Drivers of 1/8 and 1/10 scale road cars, and builders of helicopters and aircraft of like size, want a strong, fast servo that sits low. Full-height servos foul the bodywork and raise the car's centre of gravity. What is needed is a low-profile brushless RC servo: it turns a horn to the angle that the receiver's pulse asks for, and holds it there.

A specialist maker will sell about 1,500 a year through hobby dealers, at some 150 euros retail. Dealers also do the repairs, so the servo must open and close with ordinary tools. The maker is a small milling and gear-cutting shop. Its finest hob is module 0.3, and it can't hone a bore as small as 2 mm.

| Need | Target or limit |
|---|---|
| Torque at 8.4 V | 2.94 N m peak, 0.74 N m lasting |
| Speed at 8.4 V | 60° in 0.08 s |
| Torque at 6.0 V | at least 2.2 N m |
| Load on a 20 mm horn | 147 N briefly, 3.75 kg lasting |
| Travel | 90° each way, with end stops that bear full torque |
| Lost motion at the horn, unpowered | 0.5° at most |
| Mounting plate | opening 41.5 × 21.5 mm, entered lead end first; 4.5 mm holes on 49 × 10 mm, open to the ends |
| Horn | axis 11.1 mm from the middle of the holes; standard 25-tooth spline, 5.9 mm, M3 screw |
| Height | chassis floor 18 mm below the plate's top; nothing fixed over 9.5 mm above it, where the horn sweeps |
| Mass | 70 g at most |
| Supply and signal | 6.0 to 8.4 V from the receiver, by a JR-type plug with three contacts at 2.54 mm |
| Surroundings | dust, splashes, vibration, tugs on the lead; no immersion |
| Cost | 60 euros to make; 5,000 euros for new tooling |

## Design

**What the horn asks of the motor**

The peak load is 2.94 N m, or 147 N at 20 mm. The lasting load is 3.75 kg × 9.81 × 0.020 m = 0.74 N m, a quarter of that. The speed is 60° / 0.08 s = 750°/s, or 125 rpm.

The opening is 21.5 mm wide, so a 17 mm motor is about the largest that leaves sound walls: 1.95 mm each side in a 21 mm body. Such a motor runs well at 30,000 rpm, and 30,000 / 125 = 240 : 1.

The 6.0 V target settles the winding. With 1.0 ohm and 2.45 mN m/A the motor draws at most 6.0 A there, and 2.45 × 6.0 × 240 × 0.75 = 2.65 N m. The lead and switches take that to about 2.5. At 8.4 V the controller holds the current to 6.9 A: 2.45 × 6.9 × 240 × 0.75 = 3.04 N m, of which the output shaft's bronze bush takes some 0.07. The 75% efficiency is an estimate.

**Folding 240 : 1 into 41.5 mm**

Three meshes would need 6.2 : 1 each. After a 12-tooth pinion of module 0.4, the last wheel would be 30 mm across, against a 21.5 mm opening. Four meshes do it: 8:44, 11:47, 14:44 and 12:39.

Five axes in a row would need 35.4 mm of centre distances plus the end gears' radii, 45 mm in all. So the train doubles back: the first and third gears share a centre pin 10.2 mm from the output, and the second gear has its own pin 8.7 mm further on. The train now fills the length from 15.0 mm on the motor side of the middle to 19.1 mm on the output side. Under 6 mm is left beside it, so the motor goes underneath, short and flat: 11.5 mm over its bosses.

The motor's axis is then only 0.9 mm from the second pin's, and the pin can't run down through the motor pinion. A tower on the deck roofs the pinion and holds the pin in a seat 2.2 mm deep above it. The second wheel is a cup that stands over this tower.

The first and third wheels pass the output shaft's 6.6 mm hub with 0.12 mm to spare. One more tooth would touch.

**Teeth sized for a stall**

The last mesh carries 3.04 / 0.0078 = 390 N, or 430 N along the line of action. Over a 4 mm face, on flanks of 1.01 and 3.30 mm radius, that gives about 2,260 MPa. Case-hardened 16MnCr5 stands about 2,400 briefly and 1,500 for life; the lasting load gives half, 1,130 MPa. Brass or aluminium teeth are far out of reach.

The last mesh is module 0.4 for root strength. The others are 0.3, the finest hob. All gears are hobbed. The first three wheels are broached and pressed on the turned-down teeth of their pinions, so the teeth themselves carry the torque and no key is needed.

The pins are bought needle rollers of 1.99 mm. The last mesh alone bends the centre pin with 430 × 4.3 × 4.1 / 8.4 = 902 N mm, which is 1,170 MPa if taken as a point load. Hardened bearing steel takes that, as it yields only above some 1,700 MPa. A thicker pin would eat into the first pinion, whose wall is 0.42 mm at the tooth roots.

Bores that are only reamed would leave 0.04 to 0.06 mm on the pins. At the last mesh 0.05 / 7.8 is 0.37° and backlash adds 0.12°; with the earlier meshes the horn would have 0.8 to 1.2° of lost motion. So the three pinions' bores are reamed small and, with the wheels pressed on, honed by an outside shop to 0.01 mm of play.

The last mesh then gives 0.07 + 0.12 = 0.19°. The output shaft shifts about 0.016 mm at its wheel within its own bearings, which is 0.016 / 7.8 = 0.12°. The mesh before has 0.016 mm of backlash and 0.02 mm on two pins: 0.036 / 6.6 = 0.31°, or 0.10° at the horn. The first two meshes add 0.04°. That makes 0.45° in all.

**The output shaft and its two bearings**

A 6 × 13 × 3.5 mm ball bearing above and a hard bronze bush below stand 11.7 mm apart between centres. At stall the upper one takes 210 N from the horn and 211 N from the wheel, 421 N when they line up. It is rated at some 440 N static; a 6 × 10 × 2.5 mm bearing, at some 210 N, would carry half the load. When the two oppose, the lower one takes 219 + 63 = 282 N, also too much for the small ball bearing, and a wider one would cut away the end stops. So a bush of 6 × 10 × 2.5 mm stands there.

The upper bearing is 1 mm thicker than the small one, so it sits in a 15 mm boss that rises to 26.4 mm. With ears at 16.4 mm the boss would stand 10.0 mm over the plate, so they sit at 17.1 mm.

A lug under the output wheel meets two flat faces of the deck at 95° each way. They touch over 1.66 × 2.0 mm at a mean radius of 5.9 mm, so 515 N gives 155 MPa, which 6061-T6 bears: it yields at some 275. The lower bush then carries 515 × 9.15 / 11.7 = 403 N from the lug and 219 N from the wheel. That is at most 622 N, or 52 MPa on 6 × 2.0 mm, of the 120 or so that hard bronze bears at rest.

**A case in three layers**

A steel case would weigh about 75 g alone, where aluminium comes to some 26 g. Plastic would hold the bearings less firmly and keep the motor's heat in: 1.7² × 1.0 = 2.9 W lasting. Casting dies for three pieces would swallow the tooling allowance at 1,500 a year. So the case is milled from 6061 bar and anodised.

The middle layer holds the motor, the sensor and every lower gear seat. The pin and bearing seats are cut in one set-up; the motor's pilot comes from the other side. That, and the nose's play in its pilot, is why the first mesh has more backlash than the rest.

The covers' rooms have round ends, which leaves metal in the corners for four M1.6 × 20 screws. O-rings of 0.5 mm cord seal both seams and the shaft.

**Angle sensing, board and lead**

A magnetic sensor wouldn't wear, but it costs more, and its magnet would turn 18 mm from the motor's axis. A 5 kilohm potentiometer under the output shaft meets the cost. Its sprung blade, 1.68 mm thick, sits without play in a 1.6 mm slot.

The board lies under the motor, soldered straight to the motor's pins and the sensor's legs, so neither needs wires. A PTFE spacer insulates it from the can. A silicone pad takes the switches' heat to the bottom case. The three-core lead leaves through a rubber grommet that is trapped in a notch and grips it.

**Building and repairing it**

1. Press the bronze bush into the middle case and ream it to 6 mm, then press in the deck bush and pins.
2. Fit the motor from below and screw it from above; screw in the sensor.
3. Drop on the first gear, second gear, output gear and third gear, with grease.
4. Lay the upper seal ring and fit the top case with its bushes, shaft seal and bearing.
5. Lay the lower seal ring and the spacer. Thread the lead through its grommet and solder it to the board, solder in the board, and close the bottom case over the grommet.
6. Tighten the four case screws with thread locker.

The same four screws open the servo, and the gears then lift out one by one. Two notches in the board let a driver reach the sensor's screws.

**Check against the brief**

- Peak torque: to be tested; 3.04 N m at 6.9 A and 75% efficiency, less some 0.07 in the bronze bush (0.1 × 219 N × 3 mm), leaves 2.97 N m. Lasting torque: 0.75 N m at 1.7 A, less some 0.02 in the bush (0.1 × 55 N × 3 mm), leaves 0.73, just short of 0.74; 1.72 A would make that good, to be tested for heat.
- Speed: to be tested; 3,900 × 8.4 / 240 = 137 rpm unloaded, or 0.073 s for 60° plus the start.
- Torque at 6.0 V: about 2.5 N m, to be tested.
- Horn load: lasting, met at the bearings and flanks, with 105 N of some 440 and 1,130 MPa of 1,500. At stall not shown: the upper bearing then carries 421 N of some 440 and the flanks 2,260 MPa of about 2,400, which leaves little for a wrong efficiency or uneven load across the face. That load and the stress at the tooth roots have to be worked out before release; if they don't pass, the last mesh needs a wider face. If the efficiency proves higher than 75%, the current limit must come down, which spares the bearing too.
- Travel and stops: met, 90° each way with stops at 95°.
- Lost motion: to be tested; 0.45° by the sum above, but pin seats at the edge of their zone would add some 0.1°, and such a servo would miss. So that zone, now 0.025 mm, must shrink, and the sum be redone with the limits of bores and pins. The whole train is to be measured.
- Plate: met, body 40.8 × 21 mm, with 4.5 mm holes on 49 × 10 mm, open to the ends. The grommet stands 1.4 mm out, so the lead end must go in first.
- Horn: met; axis, spline and thread as given.
- Height: met, 17.1 mm below the plate's top and 9.3 mm above, of 18 and 9.5 mm allowed.
- Mass: met, about 62 g estimated.
- Supply and plug: met for fit. The plug is good for about 3 A lasting, so the controller cuts a 6.9 A stall back to 1.7 A after half a second.
- Dust, splashes, vibration and tugs: to be tested.
- Opening for repair: met, four socket-head screws.
- Cost: not costed. Milled cases, bought pins and bearings, and the potentiometer serve it; the outside honing adds to it. Tooling isn't costed either: three broaches and the grommet's mould count against the 5,000 euros. Both sums are due before parts are ordered.

There is no slip clutch, so a crash goes straight into the teeth. This stays open: the maker must be asked whether drivers can be told to fit a servo saver; if not, the output needs a clutch.

design.py (build123d, millimetres) builds the pieces and their assembly, and ends with product, the parts list, where each made piece names the folder of its shop programs. Its other words: bodies: what moves as one, the first standing still; joins: how the copies of a body hold; joints: a tree, each at 0 in the pose drawn; stops: copies that meet at the end of a range; couples: gears, screws, belts and cables; cables: drawn only; order: each copy with the way it comes from, and how far; show: about six seconds of the product at work; yearly: how many are made in a year; spec: the ratings, loads, sizes and flows of such a product; drives: what moves each axis; tools: tool points with their payload; tolerances: datums, sizes and fits that matter, by piece. Part 1 of 2:

FILE: design.py
"""Low-profile brushless servo: 2.94 N m, 0.08 s / 60 deg at 8.4 V, 240 : 1, milled aluminium case."""
import math
from collections import namedtuple

from build123d import *

# ---- Case outline. The three case pieces share one datum: the middle of the underside.
LENGTH, WIDTH, HEIGHT = 40.8, 21, 26.4
BOW_R, CORNER_R = 50, 0.8
LOW_SEAM, HIGH_SEAM = 6, 16
SEAM_BREAK, FOOT_BREAK = 0.15, 0.4
LEAD_IN, EDGE_BREAK, FINE_BREAK = 0.3, 0.2, 0.1  # on seats, pins and journals, as their walls allow

# Ears: standard-size servo mounting, 4.5 holes on 49 x 10
EAR_SPAN, EAR_BOW_R, EAR_CORNER_R = 54.4, 45, 1
EAR_LOW, EAR_TOP = 17.1, 19.5
MOUNT_PITCH, MOUNT_D, MOUNT_SLOT = (49, 10), 4.5, 3

# Roof tiers
WALL_TOP, RIM_Z, APRON_Z, PLATEAU_Z, CROWN_Z = 23.3, 23.7, 24, 24.55, 25.1
APRON_W = 17.6
CROWN_FRONT, CROWN_BACK, CROWN_W, CROWN_R = -15.6, 2.6, 14.7, 1.3
WING_FRONT, WING_BACK, NOSE_W, WING_R, FRONT_BLEND_R, BACK_BLEND_R = -8.5, 6.3, 13.9, 0.65, 0.78, 1.1
BOSS_D, BOSS_BEVEL, VEE_W, VEE_ANGLE = 15, 0.5, 0.8, 120
VEE_DEPTH = VEE_W / 2 / math.tan(math.radians(VEE_ANGLE / 2))
LABEL_X, LABEL_SIZE, LABEL_R, LABEL_DEPTH, LABEL_PLAY, LABEL_T = -6.5, (13, 10), 0.8, 0.15, 0.15, 0.1

# Case screws, M1.6 x 20
SCREW_PITCH, SCREW_D, SCREW_L, SCREW_CLEAR = (35, 16.6), 1.6, 20, 1.8
LEDGE_Z, LEDGE_R, SCREW_SEAT_Z, SCREW_SEAT_D = 23.1, 1.75, 22.7, 3.2
CASE_TAP_DEPTH, CASE_DRILL_DEPTH = 3.9, 4.5

# Room inside the covers, and the middle case's two lips that enter it
ROOM_L, ROOM_W, LIP_PLAY, LIP_WALL, LIP_H = 38.7, 18.6, 0.02, 0.7, 0.9
TOP_LIP_H, TOP_ROOM_X = 1.4, 0.25  # the upper lip pilots the top case all round; it is set toward the output to pass its wheel
SEAL_CORD, SEAL_GROOVE, SEAL_CENTRE = 0.5, 0.65, 0.2  # three-cornered groove, 20% squeeze

# ---- Gear train: four case-hardened spur meshes, 25 deg; pinions shifted out and topped to a land of 0.4 modules, wheels shifted in
# At stall the flanks bear 1190, 1810, 2220 and 2260 MPa from the motor on, and half of that at the lasting torque
BACKLASH, MOTOR_BACKLASH = 0.008, 0.03  # off each tooth; the first wheel's also takes up the play of the motor's nose
Gear = namedtuple("Gear", "module teeth shift addendum backlash", defaults=[BACKLASH])
MOTOR_PINION, FIRST_WHEEL = Gear(0.3, 8, 0.4, 0.8), Gear(0.3, 44, -0.4, 1, MOTOR_BACKLASH)
FIRST_PINION, SECOND_WHEEL = Gear(0.3, 11, 0.5, 0.8), Gear(0.3, 47, -0.5, 1)
SECOND_PINION, THIRD_WHEEL = Gear(0.3, 14, 0.4, 0.85), Gear(0.3, 44, -0.4, 1)
THIRD_PINION, OUTPUT_WHEEL = Gear(0.4, 12, 0.4, 0.85), Gear(0.4, 39, -0.4, 0.95)
SPLINE_TEETH, SPLINE_D, SPLINE_ROOT_D, SPLINE_LAND = 25, 5.9, 5.3, 0.1  # standard 25-tooth servo spline
PRESSURE_ANGLE, GEAR_ROOM = 25, 0.2


def tip_d(gear):
    return gear.module * (gear.teeth + 2 * gear.addendum + 2 * gear.shift)


def root_d(gear):
    return gear.module * (gear.teeth - 2.5 + 2 * gear.shift)


def centres(pinion, wheel):
    return pinion.module * (pinion.teeth + wheel.teeth) / 2


OUTPUT_X = 11.1
CENTRE_X = OUTPUT_X - centres(THIRD_PINION, OUTPUT_WHEEL)
SECOND_X = CENTRE_X - centres(FIRST_PINION, SECOND_WHEEL)
MOTOR_X = CENTRE_X - centres(MOTOR_PINION, FIRST_WHEEL)

# Each wheel is broached and pressed on the turned-down teeth of its pinion
Stub = namedtuple("Stub", "d pilot length")
FIRST_STUB, SECOND_STUB, THIRD_STUB = Stub(3.6, 3, 0.9), Stub(4.4, 3.8, 1.8), Stub(5.1, 4.4, 1.8)
PRESS = 0.02

# Heights and faces in the gear stack: every gear floats 0.1 along its axis, and passing wheels keep 0.2 apart
END_FLOAT, FIRST_Z, SECOND_FACE, WHEEL_FACE = 0.1, 13.2, 1, 4
SECOND_Z = FIRST_Z + FIRST_STUB.length + GEAR_ROOM
WHEEL_Z = SECOND_Z + SECOND_FACE + GEAR_ROOM
THIRD_WHEEL_Z = WHEEL_Z + WHEEL_FACE + GEAR_ROOM
STACK_TOP = THIRD_WHEEL_Z + THIRD_STUB.length
SECOND_PINION_Z = THIRD_WHEEL_Z - GEAR_ROOM - SECOND_STUB.length
CUP_D, CUP_BORE, MOTOR_PINION_Z, MOTOR_PINION_L = 7.4, 5.8, 12.8, 1.5

# Gear pins: DIN 5402 needle rollers of the -8/-10 micron sort, never over length. They are pressed into the deck, the centre one
# flush with the motor's seat and the second to its seat's floor, and their heads have 0.3 of room in the roof
PIN_D, CENTRE_PIN_L, SECOND_PIN_L, PIN_END_ROOM = 1.99, 11.8, 7.8, 0.3
PIN_RUN_D = 2  # honed by an outside shop, with the wheel pressed on
PIN_TIGHT_D, PIN_SNUG_D, PIN_CLEAR_D = 1.98, 2, 2.2  # a bush closes 0.01 more as it is pressed in, the roof's to a push fit
BUSH_SEAT_D, DECK_BUSH_L = 3.6, 1.4

# Output gear, in a 686 bearing above and a hard bronze bush below; both shoulders are ground with the journals
BEARING_BORE, BEARING_D, BEARING_W, RACE = 6, 13, 3.5, 1
JOURNAL_BUSH_L, JOURNAL_SEAT_D = 2.5, 9.99
LOW_BEARING_Z, HIGH_BEARING_Z = FIRST_Z - GEAR_ROOM - JOURNAL_BUSH_L, STACK_TOP + GEAR_ROOM
RELIEF_D, RELIEF_H, HIGH_RELIEF_D = 8.4, 0.1, 10
JOURNAL_D, JOURNAL_TOP, SHOULDER_D, SHAFT_HOLE_D = BEARING_BORE - 0.01, 26.2, 6.6, 6.1
UNDERCUT_D, UNDERCUT_R = 6, 0.5
SPLINE_Z, SPLINE_RUN_OUT, SPLINE_TOP, SPLINE_TIP_D, SPLINE_TIP_H = 26.6, 0.3, 30.5, 4.8, 0.9
SHAFT_SEAL_CORD, GLAND_D, GLAND_H = 0.5, 6.8, 0.65  # in the roof over the bearing, on the ground journal: 19% squeeze, 75% fill
HORN_THREAD, HORN_THREAD_DEPTH, HORN_DRILL_DEPTH, HORN_SINK_D = 3, 5.5, 6.5, 3.7  # M3 horn screw
KEY_L, KEY_W, KEY_DEPTH = 4.2, 1.6, 2.2  # slot for the sensor's blade

# End stop: a lug milled under the output wheel meets two flat faces of the deck, 5 deg beyond the controller's range
TRAVEL, OVERRUN = 90, 5
LUG_R, LUG_W, LUG_H, LUG_BLEND_R, STOP_CORNER_R = 6.9, 3, 2.2, 1.6, 1.3

# Inside of the top case
LOW_CEILING, HIGH_CEILING = (z + END_FLOAT + GEAR_ROOM for z in (WHEEL_Z + WHEEL_FACE, STACK_TOP))
HIGH_CEILING_END, POCKET_R, MOUTH_Z = 3, 1.6, STACK_TOP

# Deck of the middle case
GEAR_FLOOR, DECK_TOP, WELL_Z = (z - GEAR_ROOM for z in (WHEEL_Z, SECOND_Z, FIRST_Z))
DECK_END, DECK_R, MOTOR_FACE_Z, SENSOR_FACE_Z, DECK_LEAD_IN = 2, 3, 11.5, 9, 0.15
TOWER_D, THRUST_D, THRUST_H, PINION_ROOM_D, PINION_ROOM_Z = 5.2, 3.2, 0.15, 3.6, 14.5
WELL_D, WHEEL_ROOM_D = tip_d(FIRST_WHEEL) + 2 * GEAR_ROOM, tip_d(OUTPUT_WHEEL) + GEAR_ROOM
BAY_START, BEARING_SEAT_D, PILOT_PLAY = -1, BEARING_D - 0.01, 0.03
PIN_TOP, ROOF_BUSH_Z = MOTOR_FACE_Z + CENTRE_PIN_L, STACK_TOP + END_FLOAT
ROOF_BUSH_L = PIN_TOP + PIN_END_ROOM - ROOF_BUSH_Z

# Motor
MOTOR_D, MOTOR_CAN_L, MOTOR_PLAY, MOTOR_SHAFT_D = 17, 8.5, 0.1, 1.2
KNURL_D = 1.28  # straight knurl on the shaft's end, drawn plain over its ridges
MOTOR_PINION_BORE = 1.25  # only the ridges' tips bite, as the hardened pinion's wall is thin
MOTOR_NOSE_D, MOTOR_NOSE_L, MOTOR_TAIL_D, MOTOR_TAIL_L = 8, 1, 5, 2
MOTOR_SCREW_Y, MOTOR_SCREW_Z, MOTOR_THREAD_DEPTH, PAN_SEAT_D, SMALL_SCREW_L = 6.3, 12.8, 2.3, 3.4, 3
MAGNET_D, MAGNET_L, AIR_GAP = 8, 5.5, 0.2
MOTOR_PIN_R, MOTOR_PIN_L, PHASE_PIN_D, HALL_PIN_D = 6.5, 1.6, 0.8, 0.5
PHASE_ANGLES, HALL_ANGLES = (-45, 0, 45), (85, 100, 115, 130, 145)

# Potentiometer, with stiff legs whose shoulders stand on the board
POT_SIDE, POT_H, POT_EAR_W, POT_EAR_T, POT_SCREW_Y, POT_PILOT_H = 10.6, 3.6, 3.2, 0.8, 6.6, 0.5
POT_SHAFT_D, POT_SHAFT_TOP, POT_PLAY = 3, 3.5, 0.05
POT_LEG_Y, POT_LEG_PITCH, POT_LEG_SIZE, POT_PIN_D, POT_PIN_L = -3.8, 1.5, (1, 0.5), 0.4, 1.3
BLADE_T, BLADE_SLIT, POT_TAP_DEPTH, POT_DRILL_DEPTH = 1.68, 0.4, 2.75, 3.3

# Bottom case, board and lead. The board stops on the insulating spacer and on the sensor's legs, and is soldered there;
# the soft pad on the floor presses on its switches and takes their heat to the case
FLOOR, BOARD_T, BOARD_PLAY, BOARD_END, SOLDER_PLAY, DRIVER_WAY_W = 0.7, 0.8, 0.2, 17.6, 0.3, 2.8
SPACER_T, SPACER_PLAY, PAD_T, PAD_PLAY = 0.3, 0.2, 0.5, 1
BOARD_Z = MOTOR_FACE_Z - MOTOR_CAN_L - SPACER_T - BOARD_T
LEAD_Z, LEAD_D, LEAD_PITCH, LEAD_PAD_X, LEAD_PAD_PITCH, LEAD_HOLE_D = 3.9, 1.3, 1.5, 14.9, 2.2, 1
NOTCH_W, NOTCH_Z = 6.2, 2.4
GROMMET_LIP, GROMMET_FLANGE, GROMMET_TAIL, GROMMET_R, GROMMET_SQUEEZE, LEAD_WEB = 1, 1.2, 1.4, 0.5, 0.4, 0.4
PLUG_SIZE, PLUG_PITCH, PLUG_AT = (14, 7.9, 2.7), 2.54, (10, 25.5)  # JR servo plug
LEAD_COIL = [(22, 0, 0), (28, 6, 90), (28, 26, 90), (22, 32, 180), (0, 32, 180), (-9, 23, 270), (0, 14, 0),
             (16, 14, 0), (21.75, 19.75, 90), (16, 25.5, 180)]  # x, y and heading

SEAT_ZONE, PILOT_ZONE = 0.025, 0.04  # position zones of the gear pins' seats and of the motor's pilot
PIN_RUN_BAND, MOTOR_PINION_BAND = [0, 0.004], [-0.011, 0.011]  # the pinions' bores: honed, and the motor's after the quench
UNIT_PLAY = 0.02  # between the fixed and the moving part of a bought unit
PITCH = {1.6: 0.35, 3: 0.5}  # metric coarse threads
BASE = (Align.CENTER, Align.CENTER, Align.MIN)
HANG = (Align.CENTER, Align.CENTER, Align.MAX)
SCREWS = [(sx * SCREW_PITCH[0] / 2, sy * SCREW_PITCH[1] / 2) for sx in (-1, 1) for sy in (-1, 1)]
MOUNTS = [(sx * MOUNT_PITCH[0] / 2, sy * MOUNT_PITCH[1] / 2) for sx in (-1, 1) for sy in (-1, 1)]
MOTOR_SCREWS = [(MOTOR_X, side * MOTOR_SCREW_Y) for side in (-1, 1)]
POT_SCREWS = [(OUTPUT_X, side * POT_SCREW_Y) for side in (-1, 1)]
LEAD_PADS = [(LEAD_PAD_X, k * LEAD_PAD_PITCH) for k in (-1, 0, 1)]
POT_PADS = [(OUTPUT_X + k * POT_LEG_PITCH, POT_LEG_Y) for k in (-1, 0, 1)]


def polar(r, degrees, x=0):
    return x + r * math.cos(math.radians(degrees)), r * math.sin(math.radians(degrees))


PHASE_PADS = [polar(MOTOR_PIN_R, a, MOTOR_X) for a in PHASE_ANGLES]
HALL_PADS = [polar(MOTOR_PIN_R, a, MOTOR_X) for a in HALL_ANGLES]


# ---- Outlines that several pieces and their programs share
def level(z):
    return Plane.XY.offset(z)


def corner(sketch, x, y):
    return sketch.vertices().sort_by_distance((x, y, 0))[0]


def bowed(length, bow_r, corner_r):
    """Straight sides and bowed ends."""
    with BuildSketch() as plan:
        Rectangle(length + 1, WIDTH)
        for side in (-1, 1):
            with Locations((side * (length / 2 - bow_r), 0)):
                Circle(bow_r, mode=Mode.INTERSECT)
        fillet([v for v in plan.vertices() if abs(v.Y) > 1], corner_r)
    return plan.sketch


def case_plan():
    return bowed(LENGTH, BOW_R, CORNER_R)


def ear_plan():
    return bowed(EAR_SPAN, EAR_BOW_R, EAR_CORNER_R)


def room_plan(inset=0):
    with BuildSketch() as plan:
        SlotOverall(ROOM_L - 2 * inset, ROOM_W - 2 * inset)
    return plan.sketch


def top_room_plan(inset=0):
    return Pos(TOP_ROOM_X, 0) * room_plan(inset)


def band(x0, x1, width):
    with BuildSketch() as plan:
        with Locations(((x0 + x1) / 2, 0)):
            Rectangle(x1 - x0, width)
    return plan.sketch


def plateau_plan():
    """Foot of the keyhole-shaped plateau: crown, wings and the nose round the output."""
    crown, wing, nose = CROWN_W / 2, APRON_W / 2, NOSE_W / 2
    with BuildSketch() as plan:
        add(band(CROWN_FRONT, WING_FRONT, CROWN_W))
        add(band(WING_FRONT, WING_BACK, APRON_W))
        add(band(WING_BACK, OUTPUT_X, NOSE_W))
        with Locations((OUTPUT_X, 0)):
            Circle(nose)
        for x, y, r in ((CROWN_FRONT, crown, CROWN_R), (WING_FRONT, crown, FRONT_BLEND_R), (WING_FRONT, wing, WING_R),
                        (WING_BACK, wing, WING_R), (WING_BACK, nose, BACK_BLEND_R)):
            fillet([corner(plan, x, y), corner(plan, x, -y)], r)
    return plan.sketch


def crown_plan():
    """Foot of the label plateau; its front bevels run on from those below."""
    rise = PLATEAU_Z - APRON_Z
    with BuildSketch() as plan:
        with Locations(((CROWN_FRONT + CROWN_BACK) / 2, 0)):
            RectangleRounded(CROWN_BACK - CROWN_FRONT - 2 * rise, CROWN_W - 2 * rise, CROWN_R - rise)
    return plan.sketch


def apron_plan():
    with BuildSketch() as plan:
        add(plateau_plan())
        add(band(-LENGTH, 0, APRON_W))
    return plan.sketch


def ledge_plan():
    """The four lowered corners that the screw heads stand on."""
    with BuildSketch() as plan:
        for x, y in SCREWS:
            with Locations((x + math.copysign(LEDGE_R, x), y + math.copysign(LEDGE_R, y))):
                RectangleRounded(4 * LEDGE_R, 4 * LEDGE_R, LEDGE_R)
    return plan.sketch


def high_pocket_plan():
    """Head room for the second pinion and the third wheel."""
    with BuildSketch() as plan:
        add(top_room_plan())
        add(band(-LENGTH, HIGH_CEILING_END, WIDTH), mode=Mode.INTERSECT)
        fillet(plan.vertices().group_by(Axis.X)[-1], POCKET_R)
        with Locations((CENTRE_X, 0)):
            Circle(tip_d(THIRD_WHEEL) / 2 + GEAR_ROOM)
    return plan.sketch


def gear_floor_plan():
    """Inside of the upper lip, widened round the output wheel."""
    with BuildSketch() as plan:
        add(top_room_plan(LIP_WALL))
        with Locations((OUTPUT_X, 0)):
            Circle(WHEEL_ROOM_D / 2)
    return plan.sketch


def deck_plan():
    """The low part of the deck, under the second wheel."""
    with BuildSketch() as plan:
        add(top_room_plan(LIP_WALL))
        add(band(-LENGTH, DECK_END, WIDTH), mode=Mode.INTERSECT)
        fillet(plan.vertices().group_by(Axis.X)[-1], DECK_R)
    return plan.sketch


def stop_room_plan():
    """What the lug sweeps; its flanks meet the two straight sides."""
    with BuildSketch() as plan:
        for way in (-1, 1):
            with Locations(Location((OUTPUT_X, 0), way * (TRAVEL + OVERRUN - 90))):
                with Locations((-LUG_W / 2, 0)):
                    Rectangle(WIDTH, WIDTH, align=(Align.MIN, Align.CENTER))
        with Locations((OUTPUT_X, 0)):
            Circle(WHEEL_ROOM_D / 2, mode=Mode.INTERSECT)
        fillet(plan.vertices().group_by(Axis.X)[0], STOP_CORNER_R)
    return plan.sketch


def lug_plan():
    """The stop lug on the output gear's hub."""
    with BuildSketch() as plan:
        add(band(0, LENGTH, LUG_W))
        Circle(LUG_R, mode=Mode.INTERSECT)
        Circle(SHOULDER_D / 2)
        fillet([corner(plan, SHOULDER_D / 2, side * LUG_W / 2) for side in (-1, 1)], LUG_BLEND_R)
    return plan.sketch


def bay_plan():
    """Room for the sensor and the board's tall parts, beside the motor."""
    with BuildSketch() as plan:
        add(room_plan(LIP_WALL))
        add(band(BAY_START, LENGTH, WIDTH), mode=Mode.INTERSECT)
        fillet(plan.vertices().group_by(Axis.X)[0], POCKET_R)
    return plan.sketch


def lead_way_plan():
    """Section of the flat three-core lead."""
    with BuildSketch() as plan:
        Rectangle(2 * LEAD_PITCH, LEAD_WEB)
        with GridLocations(LEAD_PITCH, 0, 3, 1):
            Circle(LEAD_D / 2)
    return plan.sketch


def flank(gear, radii, backlash):
    """Points of an involute flank, as radius and half the tooth's angle there."""
    angle = math.radians(PRESSURE_ANGLE)
    pitch_r = gear.module * gear.teeth / 2
    base_r = pitch_r * math.cos(angle)
    half = (gear.module * (math.pi / 2 + 2 * gear.shift * math.tan(angle)) - backlash) / 2 / pitch_r + math.tan(angle) - angle
    rolls = [math.acos(min(base_r / r, 1)) for r in radii]
    return [(r, math.degrees(half - math.tan(a) + a)) for r, a in zip(radii, rolls)]


def teeth_plan(gear):
    """A spur gear with one tooth on +X."""
    root, tip, step = root_d(gear) / 2, tip_d(gear) / 2, 360 / gear.teeth
    start = max(root, gear.module * gear.teeth / 2 * math.cos(math.radians(PRESSURE_ANGLE)))
    side = flank(gear, [start, (start + tip) / 2, tip], gear.backlash)
    foot = side[0][1]
    with BuildLine() as tooth:
        for way in (-1, 1):
            ThreePointArc([polar(r, way * a) for r, a in side])
            if start > root:
                Line(polar(root, way * foot), polar(start, way * foot))
        ThreePointArc(polar(tip, -side[-1][1]), polar(tip, 0), polar(tip, side[-1][1]))
        ThreePointArc(polar(root, foot), polar(root, step / 2), polar(root, step - foot))
    with BuildSketch() as plan:
        make_face([edge.rotate(Axis.Z, k * step) for k in range(gear.teeth) for edge in tooth.edges()])
    return plan.sketch


def socket_outline(pinion, stub):
    """The broached hole of a wheel: the pinion's stub teeth, tight on their tips."""
    inner, outer, step = stub.pilot / 2, (stub.d - PRESS) / 2, 360 / pinion.teeth
    side = flank(pinion, [inner, (inner + outer) / 2, outer], backlash=0)
    tooth = [(r, -a) for r, a in side] + [(outer, 0)] + side[::-1] + [(inner, step / 2)]
    return [polar(r, k * step + a) for k in range(pinion.teeth) for r, a in tooth]


def bore(x, y, d, z0, z1, mode=Mode.SUBTRACT):
    with Locations((x, y, z0)):
        Cylinder(d / 2, z1 - z0, align=BASE, mode=mode)


def lead_in(x, y, d, z, way, size=LEAD_IN):
    """Chamfers the mouth of a hole that opens at z, upward (1) or downward (-1)."""
    with Locations(Location((x, y, z), (90 - 90 * way, 0, 0))):
        Cone(d / 2, d / 2 + size, size, align=HANG, mode=Mode.SUBTRACT)


def tapped(x, y, d, z, way, thread_depth, drill_depth):
    """A blind tapped hole that opens at z, upward (1) or downward (-1)."""
    core = d - PITCH[d]
    with Locations(Location((x, y, z), (90 - 90 * way, 0, 0))):
        Cylinder(d / 2, thread_depth, align=HANG, mode=Mode.SUBTRACT)
        Cylinder(core / 2, drill_depth, align=HANG, mode=Mode.SUBTRACT)
        with Locations((0, 0, -drill_depth)):
            Cone(0, core / 2, 0.3 * core, align=HANG, mode=Mode.SUBTRACT)


def turned(profile, mode=Mode.ADD):
    """Revolves a half section, given as radius and height."""
    with BuildSketch(Plane.XZ) as section:
        Polygon(*profile, align=None)
    revolve(section.sketch, Axis.Z, mode=mode)


def rim_edges(part, z, inner=False):
    face = part.faces().filter_by(Plane.XY).filter_by(lambda f: abs(f.center().Z - z) < 1e-4).sort_by(SortBy.AREA)[-1]
    return max(face.inner_wires(), key=lambda w: w.length).edges() if inner else face.outer_wire().edges()


# ---- Case
def make_top_case():
    with BuildPart() as case:
        extrude(level(HIGH_SEAM) * case_plan(), APRON_Z - HIGH_SEAM)
        chamfer(rim_edges(case, APRON_Z), APRON_Z - WALL_TOP)
        with BuildSketch(level(RIM_Z)):
            Rectangle(EAR_SPAN, 2 * WIDTH)
            add(apron_plan(), mode=Mode.SUBTRACT)
        extrude(amount=APRON_Z - RIM_Z, mode=Mode.SUBTRACT)
        extrude(level(APRON_Z) * plateau_plan(), PLATEAU_Z - APRON_Z, taper=45)
        extrude(level(PLATEAU_Z) * crown_plan(), CROWN_Z - PLATEAU_Z, taper=45)
        with BuildSketch(level(CROWN_Z)):
            with Locations((LABEL_X, 0)):
                RectangleRounded(*LABEL_SIZE, LABEL_R)
        extrude(amount=-LABEL_DEPTH, mode=Mode.SUBTRACT)

        # Output boss round the upper bearing, with four vee cuts
        bore(OUTPUT_X, 0, BOSS_D, WALL_TOP, HEIGHT, Mode.ADD)
        chamfer(rim_edges(case, HEIGHT), BOSS_BEVEL)
        for plane in (Plane.XZ, Plane.YZ):
            with BuildSketch(Plane((OUTPUT_X, 0, HEIGHT), plane.x_dir, plane.z_dir)):
                Polygon((-VEE_W / 2, 0), (0, -VEE_DEPTH), (VEE_W / 2, 0), align=None)
            extrude(amount=BOSS_D / 2, both=True, mode=Mode.SUBTRACT)

        # Ears with open mounting holes
        with BuildSketch(level(EAR_LOW)):
            add(ear_plan())
            for x, y in MOUNTS:
                with Locations((x, y)):
                    Circle(MOUNT_D / 2, mode=Mode.SUBTRACT)
                with Locations((x + math.copysign(MOUNT_D / 2, x), y)):
                    Rectangle(MOUNT_D, MOUNT_SLOT, mode=Mode.SUBTRACT)
        extrude(amount=EAR_TOP - EAR_LOW)

        # Gear room and seal groove
        extrude(level(HIGH_SEAM) * top_room_plan(), LOW_CEILING - HIGH_SEAM, mode=Mode.SUBTRACT)
        chamfer(rim_edges(case, HIGH_SEAM, inner=True), SEAL_GROOVE)
        extrude(level(LOW_CEILING) * high_pocket_plan(), HIGH_CEILING - LOW_CEILING, mode=Mode.SUBTRACT)

        # Bearing seat, relieved for the inner ring, the shaft seal's gland, and the two bush seats
        seat_top = HIGH_BEARING_Z + BEARING_W
        bore(OUTPUT_X, 0, BEARING_SEAT_D, LOW_CEILING, seat_top)
        bore(OUTPUT_X, 0, HIGH_RELIEF_D, seat_top, seat_top + RELIEF_H)
        bore(OUTPUT_X, 0, GLAND_D, seat_top, seat_top + GLAND_H)
        lead_in(OUTPUT_X, 0, GLAND_D, seat_top + RELIEF_H, -1, FINE_BREAK)
        bore(OUTPUT_X, 0, SHAFT_HOLE_D, seat_top, HEIGHT)
        lead_in(OUTPUT_X, 0, BEARING_SEAT_D, MOUTH_Z, -1)
        bore(OUTPUT_X, 0, BEARING_SEAT_D + 2 * LEAD_IN, LOW_CEILING, MOUTH_Z)
        for x in (CENTRE_X, SECOND_X):
            bore(x, 0, BUSH_SEAT_D, HIGH_CEILING, ROOF_BUSH_Z + ROOF_BUSH_L)
            lead_in(x, 0, BUSH_SEAT_D, HIGH_CEILING, -1)

        # Screw ledges
        extrude(level(LEDGE_Z) * ledge_plan(), HEIGHT - LEDGE_Z, mode=Mode.SUBTRACT)
        for x, y in SCREWS:
            bore(x, y, SCREW_SEAT_D, SCREW_SEAT_Z, LEDGE_Z)
            bore(x, y, SCREW_CLEAR, HIGH_SEAM, SCREW_SEAT_Z)
    return case.part


def make_middle_case():
    foot, lip_top, tower_top = LOW_SEAM - LIP_H, HIGH_SEAM + TOP_LIP_H, SECOND_PINION_Z
    with BuildPart() as case:
        extrude(level(LOW_SEAM) * case_plan(), HIGH_SEAM - LOW_SEAM)
        chamfer(rim_edges(case, HIGH_SEAM), SEAM_BREAK)
        extrude(level(foot) * room_plan(LIP_PLAY), LIP_H)
        extrude(level(HIGH_SEAM) * top_room_plan(LIP_PLAY), TOP_LIP_H)

        # Gear side: deck, tower for the second pin with its thrust face, well for the first wheel
        extrude(level(GEAR_FLOOR) * gear_floor_plan(), lip_top - GEAR_FLOOR, mode=Mode.SUBTRACT)
        extrude(level(DECK_TOP) * deck_plan(), GEAR_FLOOR - DECK_TOP, mode=Mode.SUBTRACT)
        bore(SECOND_X, 0, TOWER_D, DECK_TOP, tower_top - THRUST_H, Mode.ADD)
        bore(SECOND_X, 0, THRUST_D, DECK_TOP, tower_top, Mode.ADD)
        bore(CENTRE_X, 0, WELL_D, WELL_Z, tower_top)
        bore(SECOND_X, 0, PIN_TIGHT_D, PIN_TOP - SECOND_PIN_L, tower_top)
        lead_in(SECOND_X, 0, PIN_TIGHT_D, tower_top, 1, DECK_LEAD_IN)
        bore(CENTRE_X, 0, BUSH_SEAT_D, FIRST_Z - DECK_BUSH_L, WELL_Z)
        bore(CENTRE_X, 0, PIN_CLEAR_D, MOTOR_FACE_Z, WELL_Z)
        lead_in(CENTRE_X, 0, BUSH_SEAT_D, WELL_Z, 1, DECK_LEAD_IN)

        # Seat of the output gear's bush and room for the stop lug
        extrude(level(WELL_Z) * stop_room_plan(), GEAR_FLOOR - WELL_Z, mode=Mode.SUBTRACT)
        bore(OUTPUT_X, 0, JOURNAL_SEAT_D, LOW_BEARING_Z, WELL_Z)
        bore(OUTPUT_X, 0, JOURNAL_SEAT_D + 2 * LEAD_IN, WELL_Z, GEAR_FLOOR)
        lead_in(OUTPUT_X, 0, JOURNAL_SEAT_D, WELL_Z, 1)
        bore(OUTPUT_X, 0, RELIEF_D, SENSOR_FACE_Z, LOW_BEARING_Z)

        # Motor side: motor pocket, pilot, pinion room, sensor bay
        extrude(level(foot) * room_plan(LIP_WALL), LIP_H, mode=Mode.SUBTRACT)
        bore(MOTOR_X, 0, MOTOR_D + MOTOR_PLAY, LOW_SEAM, MOTOR_FACE_Z)
        bore(MOTOR_X, 0, MOTOR_NOSE_D + PILOT_PLAY, MOTOR_FACE_Z, MOTOR_FACE_Z + MOTOR_NOSE_L + MOTOR_PLAY)
        lead_in(MOTOR_X, 0, MOTOR_NOSE_D + PILOT_PLAY, MOTOR_FACE_Z, -1)
        bore(MOTOR_X, 0, PINION_ROOM_D, MOTOR_FACE_Z, PINION_ROOM_Z)
        extrude(level(LOW_SEAM) * bay_plan(), SENSOR_FACE_Z - LOW_SEAM, mode=Mode.SUBTRACT)

        for x, y in MOTOR_SCREWS:
            bore(x, y, PAN_SEAT_D, MOTOR_SCREW_Z, DECK_TOP)
            bore(x, y, SCREW_CLEAR, MOTOR_FACE_Z, MOTOR_SCREW_Z)
        for x, y in POT_SCREWS:
            tapped(x, y, SCREW_D, SENSOR_FACE_Z, -1, POT_TAP_DEPTH, POT_DRILL_DEPTH)
        for x, y in SCREWS:
            bore(x, y, SCREW_CLEAR, LOW_SEAM, HIGH_SEAM)
    return case.part


def make_bottom_case():
    with BuildPart() as case:
        extrude(case_plan(), LOW_SEAM)
        chamfer(rim_edges(case, 0), FOOT_BREAK)
        chamfer(rim_edges(case, LOW_SEAM), SEAM_BREAK)
        extrude(level(FLOOR) * room_plan(), LOW_SEAM - FLOOR, mode=Mode.SUBTRACT)
        chamfer(rim_edges(case, LOW_SEAM, inner=True), SEAL_GROOVE)
        extrude(level(NOTCH_Z) * band(BOARD_END, LENGTH, NOTCH_W), LOW_SEAM, mode=Mode.SUBTRACT)
        for x, y in SCREWS:
            tapped(x, y, SCREW_D, LOW_SEAM, 1, CASE_TAP_DEPTH, CASE_DRILL_DEPTH)
    return case.part


# ---- Gears
def output_profile():
    """Half section of the output gear's blank, from the lower journal to the spline's tip."""
    journal, shoulder, wheel, spline = JOURNAL_D / 2, SHOULDER_D / 2, tip_d(OUTPUT_WHEEL) / 2, SPLINE_D / 2
    low, high, end = LOW_BEARING_Z + JOURNAL_BUSH_L, HIGH_BEARING_Z - END_FLOAT, LOW_BEARING_Z + END_FLOAT
    points = [(journal - LEAD_IN, end), (journal, end + LEAD_IN), (journal, low), (shoulder, low), (shoulder, WHEEL_Z - LUG_H),
              (LUG_R, WHEEL_Z - LUG_H), (LUG_R, WHEEL_Z), (wheel, WHEEL_Z), (wheel, WHEEL_Z + WHEEL_FACE),
              (shoulder, WHEEL_Z + WHEEL_FACE), (shoulder, high), (journal, high), (journal, JOURNAL_TOP), (spline, JOURNAL_TOP + EDGE_BREAK),
              (spline, SPLINE_TOP - SPLINE_TIP_H), (SPLINE_TIP_D / 2, SPLINE_TOP)]
    return [(r, z - WHEEL_Z) for r, z in points]


def spline_outline():
    step, land = 360 / SPLINE_TEETH, math.degrees(SPLINE_LAND / SPLINE_D)
    tooth = [(SPLINE_D, -land), (SPLINE_D, land), (SPLINE_ROOT_D, step / 2 - land), (SPLINE_ROOT_D, step / 2 + land)]
    return [polar(d / 2, k * step + a) for k in range(SPLINE_TEETH) for d, a in tooth]


def make_output_gear():
    profile = output_profile()
    end, top, spline_foot = profile[0][1], profile[-1][1], SPLINE_Z - WHEEL_Z
    with BuildPart() as gear:
        turned([(0, end), *profile, (0, top)])
        with BuildSketch():
            Circle(tip_d(OUTPUT_WHEEL))
            add(teeth_plan(OUTPUT_WHEEL), mode=Mode.SUBTRACT)
        extrude(amount=WHEEL_FACE, mode=Mode.SUBTRACT)
        with BuildSketch():
            Circle(tip_d(OUTPUT_WHEEL))
            add(lug_plan(), mode=Mode.SUBTRACT)
        extrude(amount=-LUG_H, mode=Mode.SUBTRACT)
        with Locations((0, 0, WHEEL_FACE + UNDERCUT_R)):
            Torus(UNDERCUT_D / 2 + UNDERCUT_R, UNDERCUT_R, mode=Mode.SUBTRACT)

        # Spline, whose flutes run out into the plain shaft just above the boss
        with BuildSketch(level(spline_foot)):
            Circle(SPLINE_D)
            Polygon(*spline_outline(), align=None, mode=Mode.SUBTRACT)
        extrude(amount=SPLINE_TOP - SPLINE_Z, mode=Mode.SUBTRACT)
        with Locations((0, 0, spline_foot)):
            Cone((SPLINE_D - SPLINE_LAND) / 2, (SPLINE_ROOT_D - SPLINE_LAND) / 2, SPLINE_RUN_OUT, align=BASE)
        tapped(0, 0, HORN_THREAD, top, 1, HORN_THREAD_DEPTH, HORN_DRILL_DEPTH)
        lead_in(0, 0, HORN_THREAD, top, 1, (HORN_SINK_D - HORN_THREAD) / 2)

        # Slot for the sensor's blade, with its lead-in
        with BuildSketch(level(end)):
            SlotOverall(KEY_L, KEY_W)
        extrude(amount=KEY_DEPTH, mode=Mode.SUBTRACT)
        chamfer(rim_edges(gear, end, inner=True), LEAD_IN)
    return gear.part


def pinion(gear, length, stub, mouth=LEAD_IN, stub_on_top=False):
    """The stub's end is chamfered for its wheel, the bore's lower end for its pin."""
    end, way = (length, -1) if stub_on_top else (0, 1)
    r, clear = stub.d / 2, tip_d(gear)
    turned_off = [(r - EDGE_BREAK, 0), (clear, 0), (clear, stub.length), (r, stub.length), (r, EDGE_BREAK)]
    with BuildPart() as part:
        extrude(teeth_plan(gear), length)
        turned([(radius, end + way * z) for radius, z in turned_off], Mode.SUBTRACT)
        bore(0, 0, PIN_RUN_D, 0, length)
        lead_in(0, 0, PIN_RUN_D, 0, -1, mouth)
    return part.part


def wheel(gear, face, on, stub, cup=0, mouth_below=False):
    """The socket is countersunk at the end where the stub enters."""
    with BuildPart() as part:
        extrude(teeth_plan(gear), face)
        if cup:
            bore(0, 0, CUP_D, face, cup + stub.length, Mode.ADD)
            bore(0, 0, CUP_BORE, 0, cup)
        with BuildSketch(level(cup)) as socket:
            Polygon(*socket_outline(on, stub), align=None)
        extrude(socket.sketch, stub.length, mode=Mode.SUBTRACT)
        mouth_z, way = (0, -1) if mouth_below else (cup + stub.length, 1)
        lead_in(0, 0, stub.pilot - FINE_BREAK, mouth_z, way, (stub.d - stub.pilot) / 2 + FINE_BREAK)
    return part.part


def make_motor_pinion():
    with BuildPart() as part:
        extrude(teeth_plan(MOTOR_PINION), MOTOR_PINION_L)
        bore(0, 0, MOTOR_PINION_BORE, 0, MOTOR_PINION_L)
        lead_in(0, 0, MOTOR_PINION_BORE, 0, -1, FINE_BREAK)
    return part.part


def make_first_pinion():
    return pinion(FIRST_PINION, WHEEL_Z - FIRST_Z, FIRST_STUB, EDGE_BREAK)


def make_second_pinion():
    return pinion(SECOND_PINION, STACK_TOP - SECOND_PINION_Z, SECOND_STUB)


def make_third_pinion():
    return pinion(THIRD_PINION, STACK_TOP - WHEEL_Z, THIRD_STUB, stub_on_top=True)


def make_first_wheel():
    return wheel(FIRST_WHEEL, FIRST_STUB.length, FIRST_PINION, FIRST_STUB)


def make_second_wheel():
    return wheel(SECOND_WHEEL, SECOND_FACE, SECOND_PINION, SECOND_STUB, SECOND_PINION_Z - SECOND_Z)


def make_third_wheel():
    return wheel(THIRD_WHEEL, THIRD_STUB.length, THIRD_PINION, THIRD_STUB, mouth_below=True)


def bush_profile(length):
    outside = (BUSH_SEAT_D + PRESS) / 2
    return [(outside, 0), (outside, length - EDGE_BREAK), (outside - FINE_BREAK, length)]


def bush(hole, length):
    """The pin enters at the thrust face, z = 0; the other end leads into the case."""
    with BuildPart() as part:
        turned([(hole / 2, 0), *bush_profile(length), (hole / 2, length)])
        lead_in(0, 0, hole, 0, -1, EDGE_BREAK)
    return part.part


def make_roof_bush():
    return bush(PIN_SNUG_D, ROOF_BUSH_L)


def make_deck_bush():
    return bush(PIN_TIGHT_D, DECK_BUSH_L)


def make_output_bush():
    """The output gear's lower bearing; drawn as reamed in its seat."""
    with BuildPart() as part:
        add(ring(JOURNAL_SEAT_D + PRESS, BEARING_BORE, JOURNAL_BUSH_L))
        chamfer(part.edges().filter_by(GeomType.CIRCLE), FINE_BREAK)
    return part.part


# ---- Board, films and grommet
def board_plan():
    """Two notches let a driver reach the sensor's screws, so that motor, board and sensor come out as one."""
    with BuildSketch() as plan:
        add(room_plan(BOARD_PLAY))
        add(band(-LENGTH, BOARD_END, WIDTH), mode=Mode.INTERSECT)
        with Locations((MOTOR_X, 0)):
            Circle(MOTOR_TAIL_D / 2 + BOARD_PLAY, mode=Mode.SUBTRACT)
        with Locations(*((x, 2 * y) for x, y in POT_SCREWS)):
            SlotCenterToCenter(2 * POT_SCREW_Y, DRIVER_WAY_W, rotation=90, mode=Mode.SUBTRACT)
    return plan.sketch


def make_control_board():
    with BuildPart() as board:
        extrude(board_plan(), BOARD_T)
        for pads, d in ((PHASE_PADS, PHASE_PIN_D), (HALL_PADS, HALL_PIN_D), (POT_PADS, POT_PIN_D)):
            with Locations(*pads):
                Hole((d + SOLDER_PLAY) / 2)
        with Locations(*LEAD_PADS):
            Hole(LEAD_HOLE_D / 2)
    return board.part


def spacer_holes():
    """Place and diameter, about the motor's axis."""
    pins = [(polar(MOTOR_PIN_R, a), d) for angles, d in ((PHASE_ANGLES, PHASE_PIN_D), (HALL_ANGLES, HALL_PIN_D)) for a in angles]
    return [(at, d + SPACER_PLAY) for at, d in (*pins, ((0, 0), MOTOR_TAIL_D))]


def make_board_spacer():
    """Lies between the motor's can and the board, close round each pin, and covers the solder rings."""
    with BuildPart() as spacer:
        Cylinder(MOTOR_D / 2, SPACER_T, align=BASE)
        for at, d in spacer_holes():
            with Locations(at):
                Hole(d / 2)
    return spacer.part


def make_insulating_pad():
    with BuildPart() as pad:
        extrude(room_plan(PAD_PLAY), PAD_T)
        bore(MOTOR_X, 0, MOTOR_TAIL_D + PAD_PLAY, 0, PAD_T)
    return pad.part


def label_plan():
    with BuildSketch() as plan:
        RectangleRounded(LABEL_SIZE[0] - 2 * LABEL_PLAY, LABEL_SIZE[1] - 2 * LABEL_PLAY, LABEL_R - LABEL_PLAY)
    return plan.sketch


def make_label():
    with BuildPart() as label:
        extrude(label_plan(), LABEL_T)
    return label.part


def make_grommet():
    """Drawn free: the notch squeezes it by a tenth each way, onto the lead. A flange on each side of the wall takes pull and push."""
    wall_in, wall_out, foot = ROOM_L / 2, LENGTH / 2, NOTCH_Z - GROMMET_SQUEEZE
    with BuildPart() as grommet:
        with BuildSketch(level(foot)) as plan:
            add(band(wall_in - GROMMET_FLANGE, wall_out + GROMMET_TAIL, NOTCH_W + 2 * GROMMET_LIP))
            fillet(plan.vertices(), GROMMET_R)
            add(case_plan() - room_plan() - band(0, LENGTH, NOTCH_W + 2 * GROMMET_SQUEEZE), mode=Mode.SUBTRACT)
        extrude(amount=LOW_SEAM - foot)
        extrude(level(LOW_SEAM - LIP_H) * room_plan(), LIP_H, mode=Mode.SUBTRACT)
        extrude(level(LOW_SEAM) * room_plan(-SEAL_GROOVE), -SEAL_GROOVE, taper=45, mode=Mode.SUBTRACT)
        extrude(Plane.YZ * Pos(0, LEAD_Z) * lead_way_plan(), LENGTH, mode=Mode.SUBTRACT)
    return grommet.part


# ---- Bought parts
def make_motor():
    """Can, stator and Hall board as one; the origin is the mounting face."""
    back = -MOTOR_CAN_L
    with BuildPart() as motor:
        bore(0, 0, MOTOR_D, back, 0, Mode.ADD)
        chamfer(motor.edges().filter_by(GeomType.CIRCLE), LEAD_IN)
        bore(0, 0, MOTOR_NOSE_D, 0, MOTOR_NOSE_L, Mode.ADD)
        bore(0, 0, MOTOR_TAIL_D, back - MOTOR_TAIL_L, back, Mode.ADD)
        bore(0, 0, MAGNET_D + 2 * AIR_GAP, (back - MAGNET_L) / 2 - AIR_GAP, (back + MAGNET_L) / 2 + AIR_GAP)
        bore(0, 0, MOTOR_SHAFT_D + UNIT_PLAY, back - MOTOR_TAIL_L, MOTOR_NOSE_L)
        for side in (-1, 1):
            bore(0, side * MOTOR_SCREW_Y, SCREW_D, -MOTOR_THREAD_DEPTH, 0)
        for angles, d in ((PHASE_ANGLES, PHASE_PIN_D), (HALL_ANGLES, HALL_PIN_D)):
            for angle in angles:
                with Locations((*polar(MOTOR_PIN_R, angle), back - MOTOR_PIN_L)):
                    add(pin(d, MOTOR_PIN_L + LEAD_IN, FINE_BREAK))
    return motor.part


def make_motor_rotor():
    """Magnet and knurled shaft; the shaft's far end lies open, to be backed up while the pinion is pressed on."""
    back, knurl_z = -MOTOR_CAN_L, MOTOR_PINION_Z - MOTOR_FACE_Z
    with BuildPart() as rotor:
        bore(0, 0, MOTOR_SHAFT_D, back - MOTOR_TAIL_L, knurl_z, Mode.ADD)
        bore(0, 0, MAGNET_D, (back - MAGNET_L) / 2, (back + MAGNET_L) / 2, Mode.ADD)
        bore(0, 0, KNURL_D, knurl_z, knurl_z + MOTOR_PINION_L, Mode.ADD)
        chamfer(rotor.edges().sort_by(Axis.Z)[-1], FINE_BREAK)
    return rotor.part


def make_potentiometer():
    """Body with two ears and three legs; the origin is the mounting face."""
    foot = BOARD_Z + BOARD_T - SENSOR_FACE_Z
    with BuildPart() as pot:
        with BuildSketch():
            RectangleRounded(POT_SIDE, POT_SIDE - 1, 1.5)
        extrude(amount=-POT_H)
        with BuildSketch():
            SlotCenterToCenter(2 * POT_SCREW_Y, POT_EAR_W, rotation=90)
        extrude(amount=-POT_EAR_T)
        bore(0, 0, RELIEF_D - POT_PLAY, 0, POT_PILOT_H, Mode.ADD)
        bore(0, 0, POT_SHAFT_D + UNIT_PLAY, -POT_H / 2, POT_PILOT_H)
        bore(0, 0, RELIEF_D, -POT_H + POT_EAR_T, -POT_H / 2)
        for side in (-1, 1):
            bore(0, side * POT_SCREW_Y, SCREW_CLEAR, -POT_EAR_T, 0)
        for x, y in POT_PADS:
            with Locations((x - OUTPUT_X, y, foot)):
                Box(*POT_LEG_SIZE, -foot - POT_H, align=BASE)
                with Locations((0, 0, -POT_PIN_L)):
                    add(pin(POT_PIN_D, POT_PIN_L + LEAD_IN, FINE_BREAK))
    return pot.part


def make_potentiometer_shaft():
    """Wiper disc and shaft; its split blade, bevelled at the tip, is drawn free, and springs into the output gear's slot without play."""
    with BuildPart() as shaft:
        bore(0, 0, RELIEF_D - 2 * AIR_GAP, -POT_H + POT_EAR_T + POT_PLAY, -POT_H / 2 - POT_PLAY, Mode.ADD)
        bore(0, 0, POT_SHAFT_D, -POT_H / 2 - POT_PLAY, POT_SHAFT_TOP, Mode.ADD)
        with Locations((0, 0, POT_PILOT_H + POT_PLAY)):
            Box(POT_SHAFT_D, BLADE_SLIT, POT_SHAFT_TOP, align=BASE, mode=Mode.SUBTRACT)
            with GridLocations(0, BLADE_T + POT_SHAFT_D, 1, 2):
                Box(POT_SHAFT_D, POT_SHAFT_D, POT_SHAFT_TOP, align=BASE, mode=Mode.SUBTRACT)
        tips = shaft.edges().filter_by(Axis.X).group_by(Axis.Z)[-1].sort_by(Axis.Y)
        chamfer([tips[0], tips[-1]], LEAD_IN)
    return shaft.part


def ring(outside, inside, height):
    with BuildPart() as part:
        bore(0, 0, outside, 0, height, Mode.ADD)
        bore(0, 0, inside, 0, height)
    return part.part


def make_bearing_outer():
    """Outer ring, with the balls' room filled down to the inner ring."""
    outside, race, inner = BEARING_D / 2, BEARING_D / 2 - RACE, BEARING_BORE / 2 + RACE + UNIT_PLAY
    with BuildPart() as part:
        turned([(race, 0), (outside, 0), (outside, BEARING_W), (race, BEARING_W), (race, BEARING_W - EDGE_BREAK),
                (inner, BEARING_W - EDGE_BREAK), (inner, EDGE_BREAK), (race, EDGE_BREAK)])
    return part.part


def make_bearing_inner():
    with BuildPart() as part:
        add(ring(BEARING_BORE + 2 * RACE, BEARING_BORE, BEARING_W))
        chamfer(part.edges().filter_by(GeomType.CIRCLE).sort_by(SortBy.RADIUS)[:2], EDGE_BREAK / 2)
    return part.part


def pin(d, length, tip=EDGE_BREAK):
    with BuildPart() as part:
        Cylinder(d / 2, length, align=BASE)
        chamfer(part.edges().filter_by(GeomType.CIRCLE), tip)
    return part.part


def make_centre_pin():
    return pin(PIN_D, CENTRE_PIN_L)


def make_second_pin():
    return pin(PIN_D, SECOND_PIN_L)


def make_seal_ring():
    """As stretched round a lip."""
    path = room_plan(LIP_PLAY - SEAL_CENTRE).wire()
    with BuildPart() as seal:
        with BuildSketch(Plane(path @ 0, z_dir=path % 0)):
            Circle(SEAL_CORD / 2)
        sweep(path=path)
    return seal.part


def make_shaft_seal():
    """As it lies in its gland."""
    with BuildPart() as seal:
        Torus((JOURNAL_D + GLAND_D) / 4, SHAFT_SEAL_CORD / 2)
    return seal.part


def make_case_screw():
    """ISO 4762 M1.6."""
    with BuildPart() as screw:
        Cylinder(1.5, SCREW_D, align=BASE)
        fillet(screw.edges().sort_by(Axis.Z)[-1], 0.3)
        Cylinder(SCREW_D / 2, SCREW_L, align=HANG)
        chamfer(screw.edges().sort_by(Axis.Z)[0], EDGE_BREAK)
        with BuildSketch(level(SCREW_D)):
            RegularPolygon(0.75, 6, major_radius=False)
        extrude(amount=-0.9, mode=Mode.SUBTRACT)
    return screw.part


def make_small_screw():
    """ISO 7045 M1.6."""
    with BuildPart() as screw:
        Cylinder(1.6, 1.3, align=BASE)
        fillet(screw.edges().sort_by(Axis.Z)[-1], 0.6)
        Cylinder(SCREW_D / 2, SMALL_SCREW_L, align=HANG)
        chamfer(screw.edges().sort_by(Axis.Z)[0], EDGE_BREAK)
        with BuildSketch(level(1.3)):
            Rectangle(1.7, 0.4)
            Rectangle(0.4, 1.7)
        extrude(amount=-0.8, mode=Mode.SUBTRACT)
    return screw.part


def make_plug():
    """JR servo plug: three sockets at 2.54, keyed by two bevels; the lead enters at the origin's end."""
    length, width, height = PLUG_SIZE
    with BuildPart() as plug:
        Box(length, width, height, align=(Align.MAX, Align.CENTER, Align.MIN))
        chamfer(plug.edges().filter_by(Axis.X).group_by(Axis.Z)[-1], 0.6)
        with Locations((-length, 0, height / 2)):
            with GridLocations(0, PLUG_PITCH, 1, 3):
                Box(length / 2, 0.9, 0.9, align=(Align.MIN, Align.CENTER, Align.CENTER), mode=Mode.SUBTRACT)
    return plug.part


def place(x, z, y=0, turn=0, flip=False):
    return Location((x, y, z), (180 * flip, 0, turn))


def meshing(gear, toward, mate, mate_turn):
    """The turn that puts gear in mesh with its mate, which lies at the angle toward."""
    rolled = (toward + 180 - mate_turn) * mate.teeth / gear.teeth
    return (toward + 180 / gear.teeth + rolled) % (360 / gear.teeth)

THIRD_TURN = meshing(THIRD_PINION, 0, OUTPUT_WHEEL, 0)
SECOND_TURN = meshing(SECOND_PINION, 0, THIRD_WHEEL, THIRD_TURN)
FIRST_TURN = meshing(FIRST_PINION, 180, SECOND_WHEEL, SECOND_TURN)
MOTOR_TURN = meshing(MOTOR_PINION, 0, FIRST_WHEEL, FIRST_TURN)

if __name__ == "__main__":
    case_screw, small_screw, roof_bush, seal = make_case_screw(), make_small_screw(), make_roof_bush(), make_seal_ring()
    assembly = Compound(children=[
        Location() * make_middle_case(),  # Middle case-1
        Location() * make_top_case(),  # Top case-1
        Location() * make_bottom_case(),  # Bottom case-1
        *[place(x, SCREW_SEAT_Z, y) * case_screw for x, y in SCREWS],  # Case screw
        *[place(x, z) * seal for x, z in ((0, LOW_SEAM - SEAL_CENTRE), (TOP_ROOM_X, HIGH_SEAM + SEAL_CENTRE))],  # Seal ring
        place(LABEL_X, CROWN_Z - LABEL_DEPTH) * make_label(),  # Label-1
        place(OUTPUT_X, WHEEL_Z) * make_output_gear(),  # Output gear-1
        place(OUTPUT_X, HIGH_BEARING_Z + BEARING_W + GLAND_H - SHAFT_SEAL_CORD / 2) * make_shaft_seal(),  # Shaft seal-1
        place(OUTPUT_X, HIGH_BEARING_Z) * make_bearing_outer(),  # Bearing outer ring-1
        place(OUTPUT_X, HIGH_BEARING_Z) * make_bearing_inner(),  # Bearing inner ring-1
        place(OUTPUT_X, LOW_BEARING_Z) * make_output_bush(),  # Output bush-1
        place(CENTRE_X, WHEEL_Z, turn=THIRD_TURN) * make_third_pinion(),  # Third pinion-1
        place(CENTRE_X, THIRD_WHEEL_Z, turn=THIRD_TURN) * make_third_wheel(),  # Third wheel-1
        place(SECOND_X, SECOND_PINION_Z, turn=SECOND_TURN) * make_second_pinion(),  # Second pinion-1
        place(SECOND_X, SECOND_Z, turn=SECOND_TURN) * make_second_wheel(),  # Second wheel-1
        place(CENTRE_X, FIRST_Z, turn=FIRST_TURN) * make_first_pinion(),  # First pinion-1
        place(CENTRE_X, FIRST_Z, turn=FIRST_TURN) * make_first_wheel(),  # First wheel-1
        place(MOTOR_X, MOTOR_PINION_Z, turn=MOTOR_TURN) * make_motor_pinion(),  # Motor pinion-1
        place(CENTRE_X, PIN_TOP - CENTRE_PIN_L) * make_centre_pin(),  # Centre pin-1
        place(SECOND_X, PIN_TOP - SECOND_PIN_L) * make_second_pin(),  # Second pin-1
        place(CENTRE_X, FIRST_Z, flip=True) * make_deck_bush(),  # Deck bush-1
        *[place(x, ROOF_BUSH_Z) * roof_bush for x in (CENTRE_X, SECOND_X)],  # Roof bush
        place(MOTOR_X, MOTOR_FACE_Z) * make_motor(),  # Motor-1
        place(MOTOR_X, MOTOR_FACE_Z, turn=MOTOR_TURN) * make_motor_rotor(),  # Motor rotor-1
        *[place(x, MOTOR_SCREW_Z, y) * small_screw for x, y in MOTOR_SCREWS],  # Small screw
        place(OUTPUT_X, SENSOR_FACE_Z) * make_potentiometer(),  # Potentiometer-1
        place(OUTPUT_X, SENSOR_FACE_Z) * make_potentiometer_shaft(),  # Potentiometer shaft-1
        *[place(x, SENSOR_FACE_Z - POT_EAR_T, y, flip=True) * small_screw for x, y in POT_SCREWS],  # Small screw
        place(MOTOR_X, BOARD_Z + BOARD_T) * make_board_spacer(),  # Board spacer-1
        place(0, BOARD_Z) * make_control_board(),  # Control board-1
        place(0, FLOOR) * make_insulating_pad(),  # Insulating pad-1
        Location() * make_grommet(),  # Grommet-1
        place(PLUG_AT[0], 0, PLUG_AT[1]) * make_plug(),  # Plug-1
    ])

UP, DOWN = [0, 0, 1], [0, 0, -1]
SEAM_POINT = (SCREW_PITCH[0] / 2 - SCREW_CLEAR, SCREW_PITCH[1] / 2 + SCREW_CLEAR / 2)  # on the upper seam, the datum face of both gear cases
BLUE, GEAR_STEEL = "#1238c8 anodised aluminium", "case-hardening steel 16MnCr5"
MOTOR = "brushless motor 17 x 11.5, 3-phase with Hall sensors, knurled 1.2 shaft, 8.4 V 1.7 A rated, 3900 rpm/V, 1.0 ohm"
POT = "servo potentiometer 5 kOhm, 220 deg, flanged, with solder legs and a sprung split blade"
BEARING = "ball bearing 686 6x13x3.5"


def made(name, material, finish):
    return {name: {"folder": name.lower().replace(" ", "_"), "material": material, "finish": finish}}


def hinge(name, moves, x, z, **more):
    return {"name": name, "type": "hinge", "on": "case", "moves": moves, "at": [x, 0, z], "axis": UP, **more}


def mesh(follows, drive, pinion, wheel, between):
    return {"follows": follows, "drive": drive, "ratio": -wheel.teeth / pinion.teeth, "between": between}


def put(*copies, way=UP, travel=15):
    return {"put": list(copies), "from": way, "travel": travel}


def on_round(x, d, z):
    """A point on the skin of a bore that stands on the centre line."""
    return [x - d / 2, 0, z]


def fit(x, d, z, size, zone=None):
    return {"at": [x, 0, z], "d": d, "size": size, **({"position": zone} if zone else {})}


def lead_core(k, colour):
    """One core of the flat lead: from its pad through the grommet, then in a coil behind the case to the plug."""
    side, lying = k * LEAD_PITCH, PLUG_SIZE[2] / 2
    points = [([*LEAD_PADS[k + 1], BOARD_Z + BOARD_T + LEAD_D / 2], [1, 0, 0.1]), ([ROOM_L / 2 - GROMMET_FLANGE, side, LEAD_Z], [1, 0, 0])]
    for n, (x, y, heading) in enumerate(LEAD_COIL):
        dx, dy = polar(1, heading)
        points.append(([x - side * dy, y + side * dx, LEAD_Z if n < 2 else lying], [dx, dy, 0]))
    points.append(([PLUG_AT[0], PLUG_AT[1] - k * PLUG_PITCH, lying], [-1, 0, 0]))
    return {"d": LEAD_D, "finish": colour + " plastic", "through": [["case", p, way] for p, way in points]}


product = {
    "name": "Low-profile brushless servo",
    "yearly": 1500,
    "pieces": {
        **made("Top case", "aluminium 6061-T6", BLUE),
        **made("Middle case", "aluminium 6061-T6", "#202826 anodised aluminium"),
        **made("Bottom case", "aluminium 6061-T6", BLUE),
        **made("Output gear", GEAR_STEEL, "nickel"),
        **made("Third pinion", GEAR_STEEL, "blackened steel"),
        **made("Third wheel", GEAR_STEEL, "blackened steel"),
        **made("Second pinion", GEAR_STEEL, "blackened steel"),
        **made("Second wheel", GEAR_STEEL, "blackened steel"),
        **made("First pinion", GEAR_STEEL, "blackened steel"),
        **made("First wheel", GEAR_STEEL, "blackened steel"),
        **made("Motor pinion", GEAR_STEEL, "blackened steel"),
        **made("Deck bush", "brass C360", "brass"),
        **made("Roof bush", "brass C360", "brass"),
        **made("Output bush", "bronze CuSn8", "brass"),
        **made("Control board", "FR4", "green plastic"),
        **made("Board spacer", "PTFE", "white plastic"),
        **made("Insulating pad", "silicone", "grey rubber"),  # a ceramic-filled, tacky gap pad of 3 W/m K
        **made("Label", "PET", "black plastic"),
        **made("Grommet", "rubber NBR", "black rubber"),
        "Case screw": {"bought": "ISO4762 M1.6x20", "finish": "blackened steel"},
        "Small screw": {"bought": "ISO7045 M1.6x3"},
        "Centre pin": {"bought": "hardened needle roller DIN 5402 2 x 11.8, sort -8/-10", "material": "bearing steel 100Cr6", "finish": "steel"},
        "Second pin": {"bought": "hardened needle roller DIN 5402 2 x 7.8, sort -8/-10", "material": "bearing steel 100Cr6", "finish": "steel"},
        "Seal ring": {"bought": "case O-ring NBR, 30 bore, 0.5 cord", "material": "rubber NBR", "finish": "black rubber"},
        "Shaft seal": {"bought": "shaft O-ring NBR, 6 bore, 0.5 cord", "material": "rubber NBR", "finish": "black rubber"},
        "Bearing outer ring": {"bought": BEARING, "material": "bearing steel 100Cr6", "finish": "steel", "grams": 1.3},
        "Bearing inner ring": {"bought": BEARING, "material": "bearing steel 100Cr6", "finish": "steel", "grams": 0.6},
        "Motor": {"bought": MOTOR, "finish": "steel", "grams": 10, "threads": [
            {"male": False, "d": SCREW_D, "pitch": PITCH[SCREW_D], "from": [0, y, 0], "to": [0, y, -MOTOR_THREAD_DEPTH]} for _, y in MOTOR_SCREWS]},
        "Motor rotor": {"bought": MOTOR, "material": "steel", "finish": "steel", "grams": 2.2},
        "Potentiometer": {"bought": POT, "finish": "black plastic", "grams": 0.8},
        "Potentiometer shaft": {"bought": POT, "finish": "white plastic", "grams": 0.2},
        "Plug": {"bought": "JR power plug 8.4 V DC with signal, 3 pins at 2.54, on a 22 AWG supply lead", "finish": "black plastic", "grams": 0.6},
    },
    "bodies": {
        "case": ["Middle case-1"],
        "output": ["Output gear-1", "Bearing inner ring-1", "Potentiometer shaft-1"],
        "third gear": ["Third pinion-1", "Third wheel-1"],
        "second gear": ["Second pinion-1", "Second wheel-1"],
        "first gear": ["First pinion-1", "First wheel-1"],
        "rotor": ["Motor rotor-1", "Motor pinion-1"],
    },
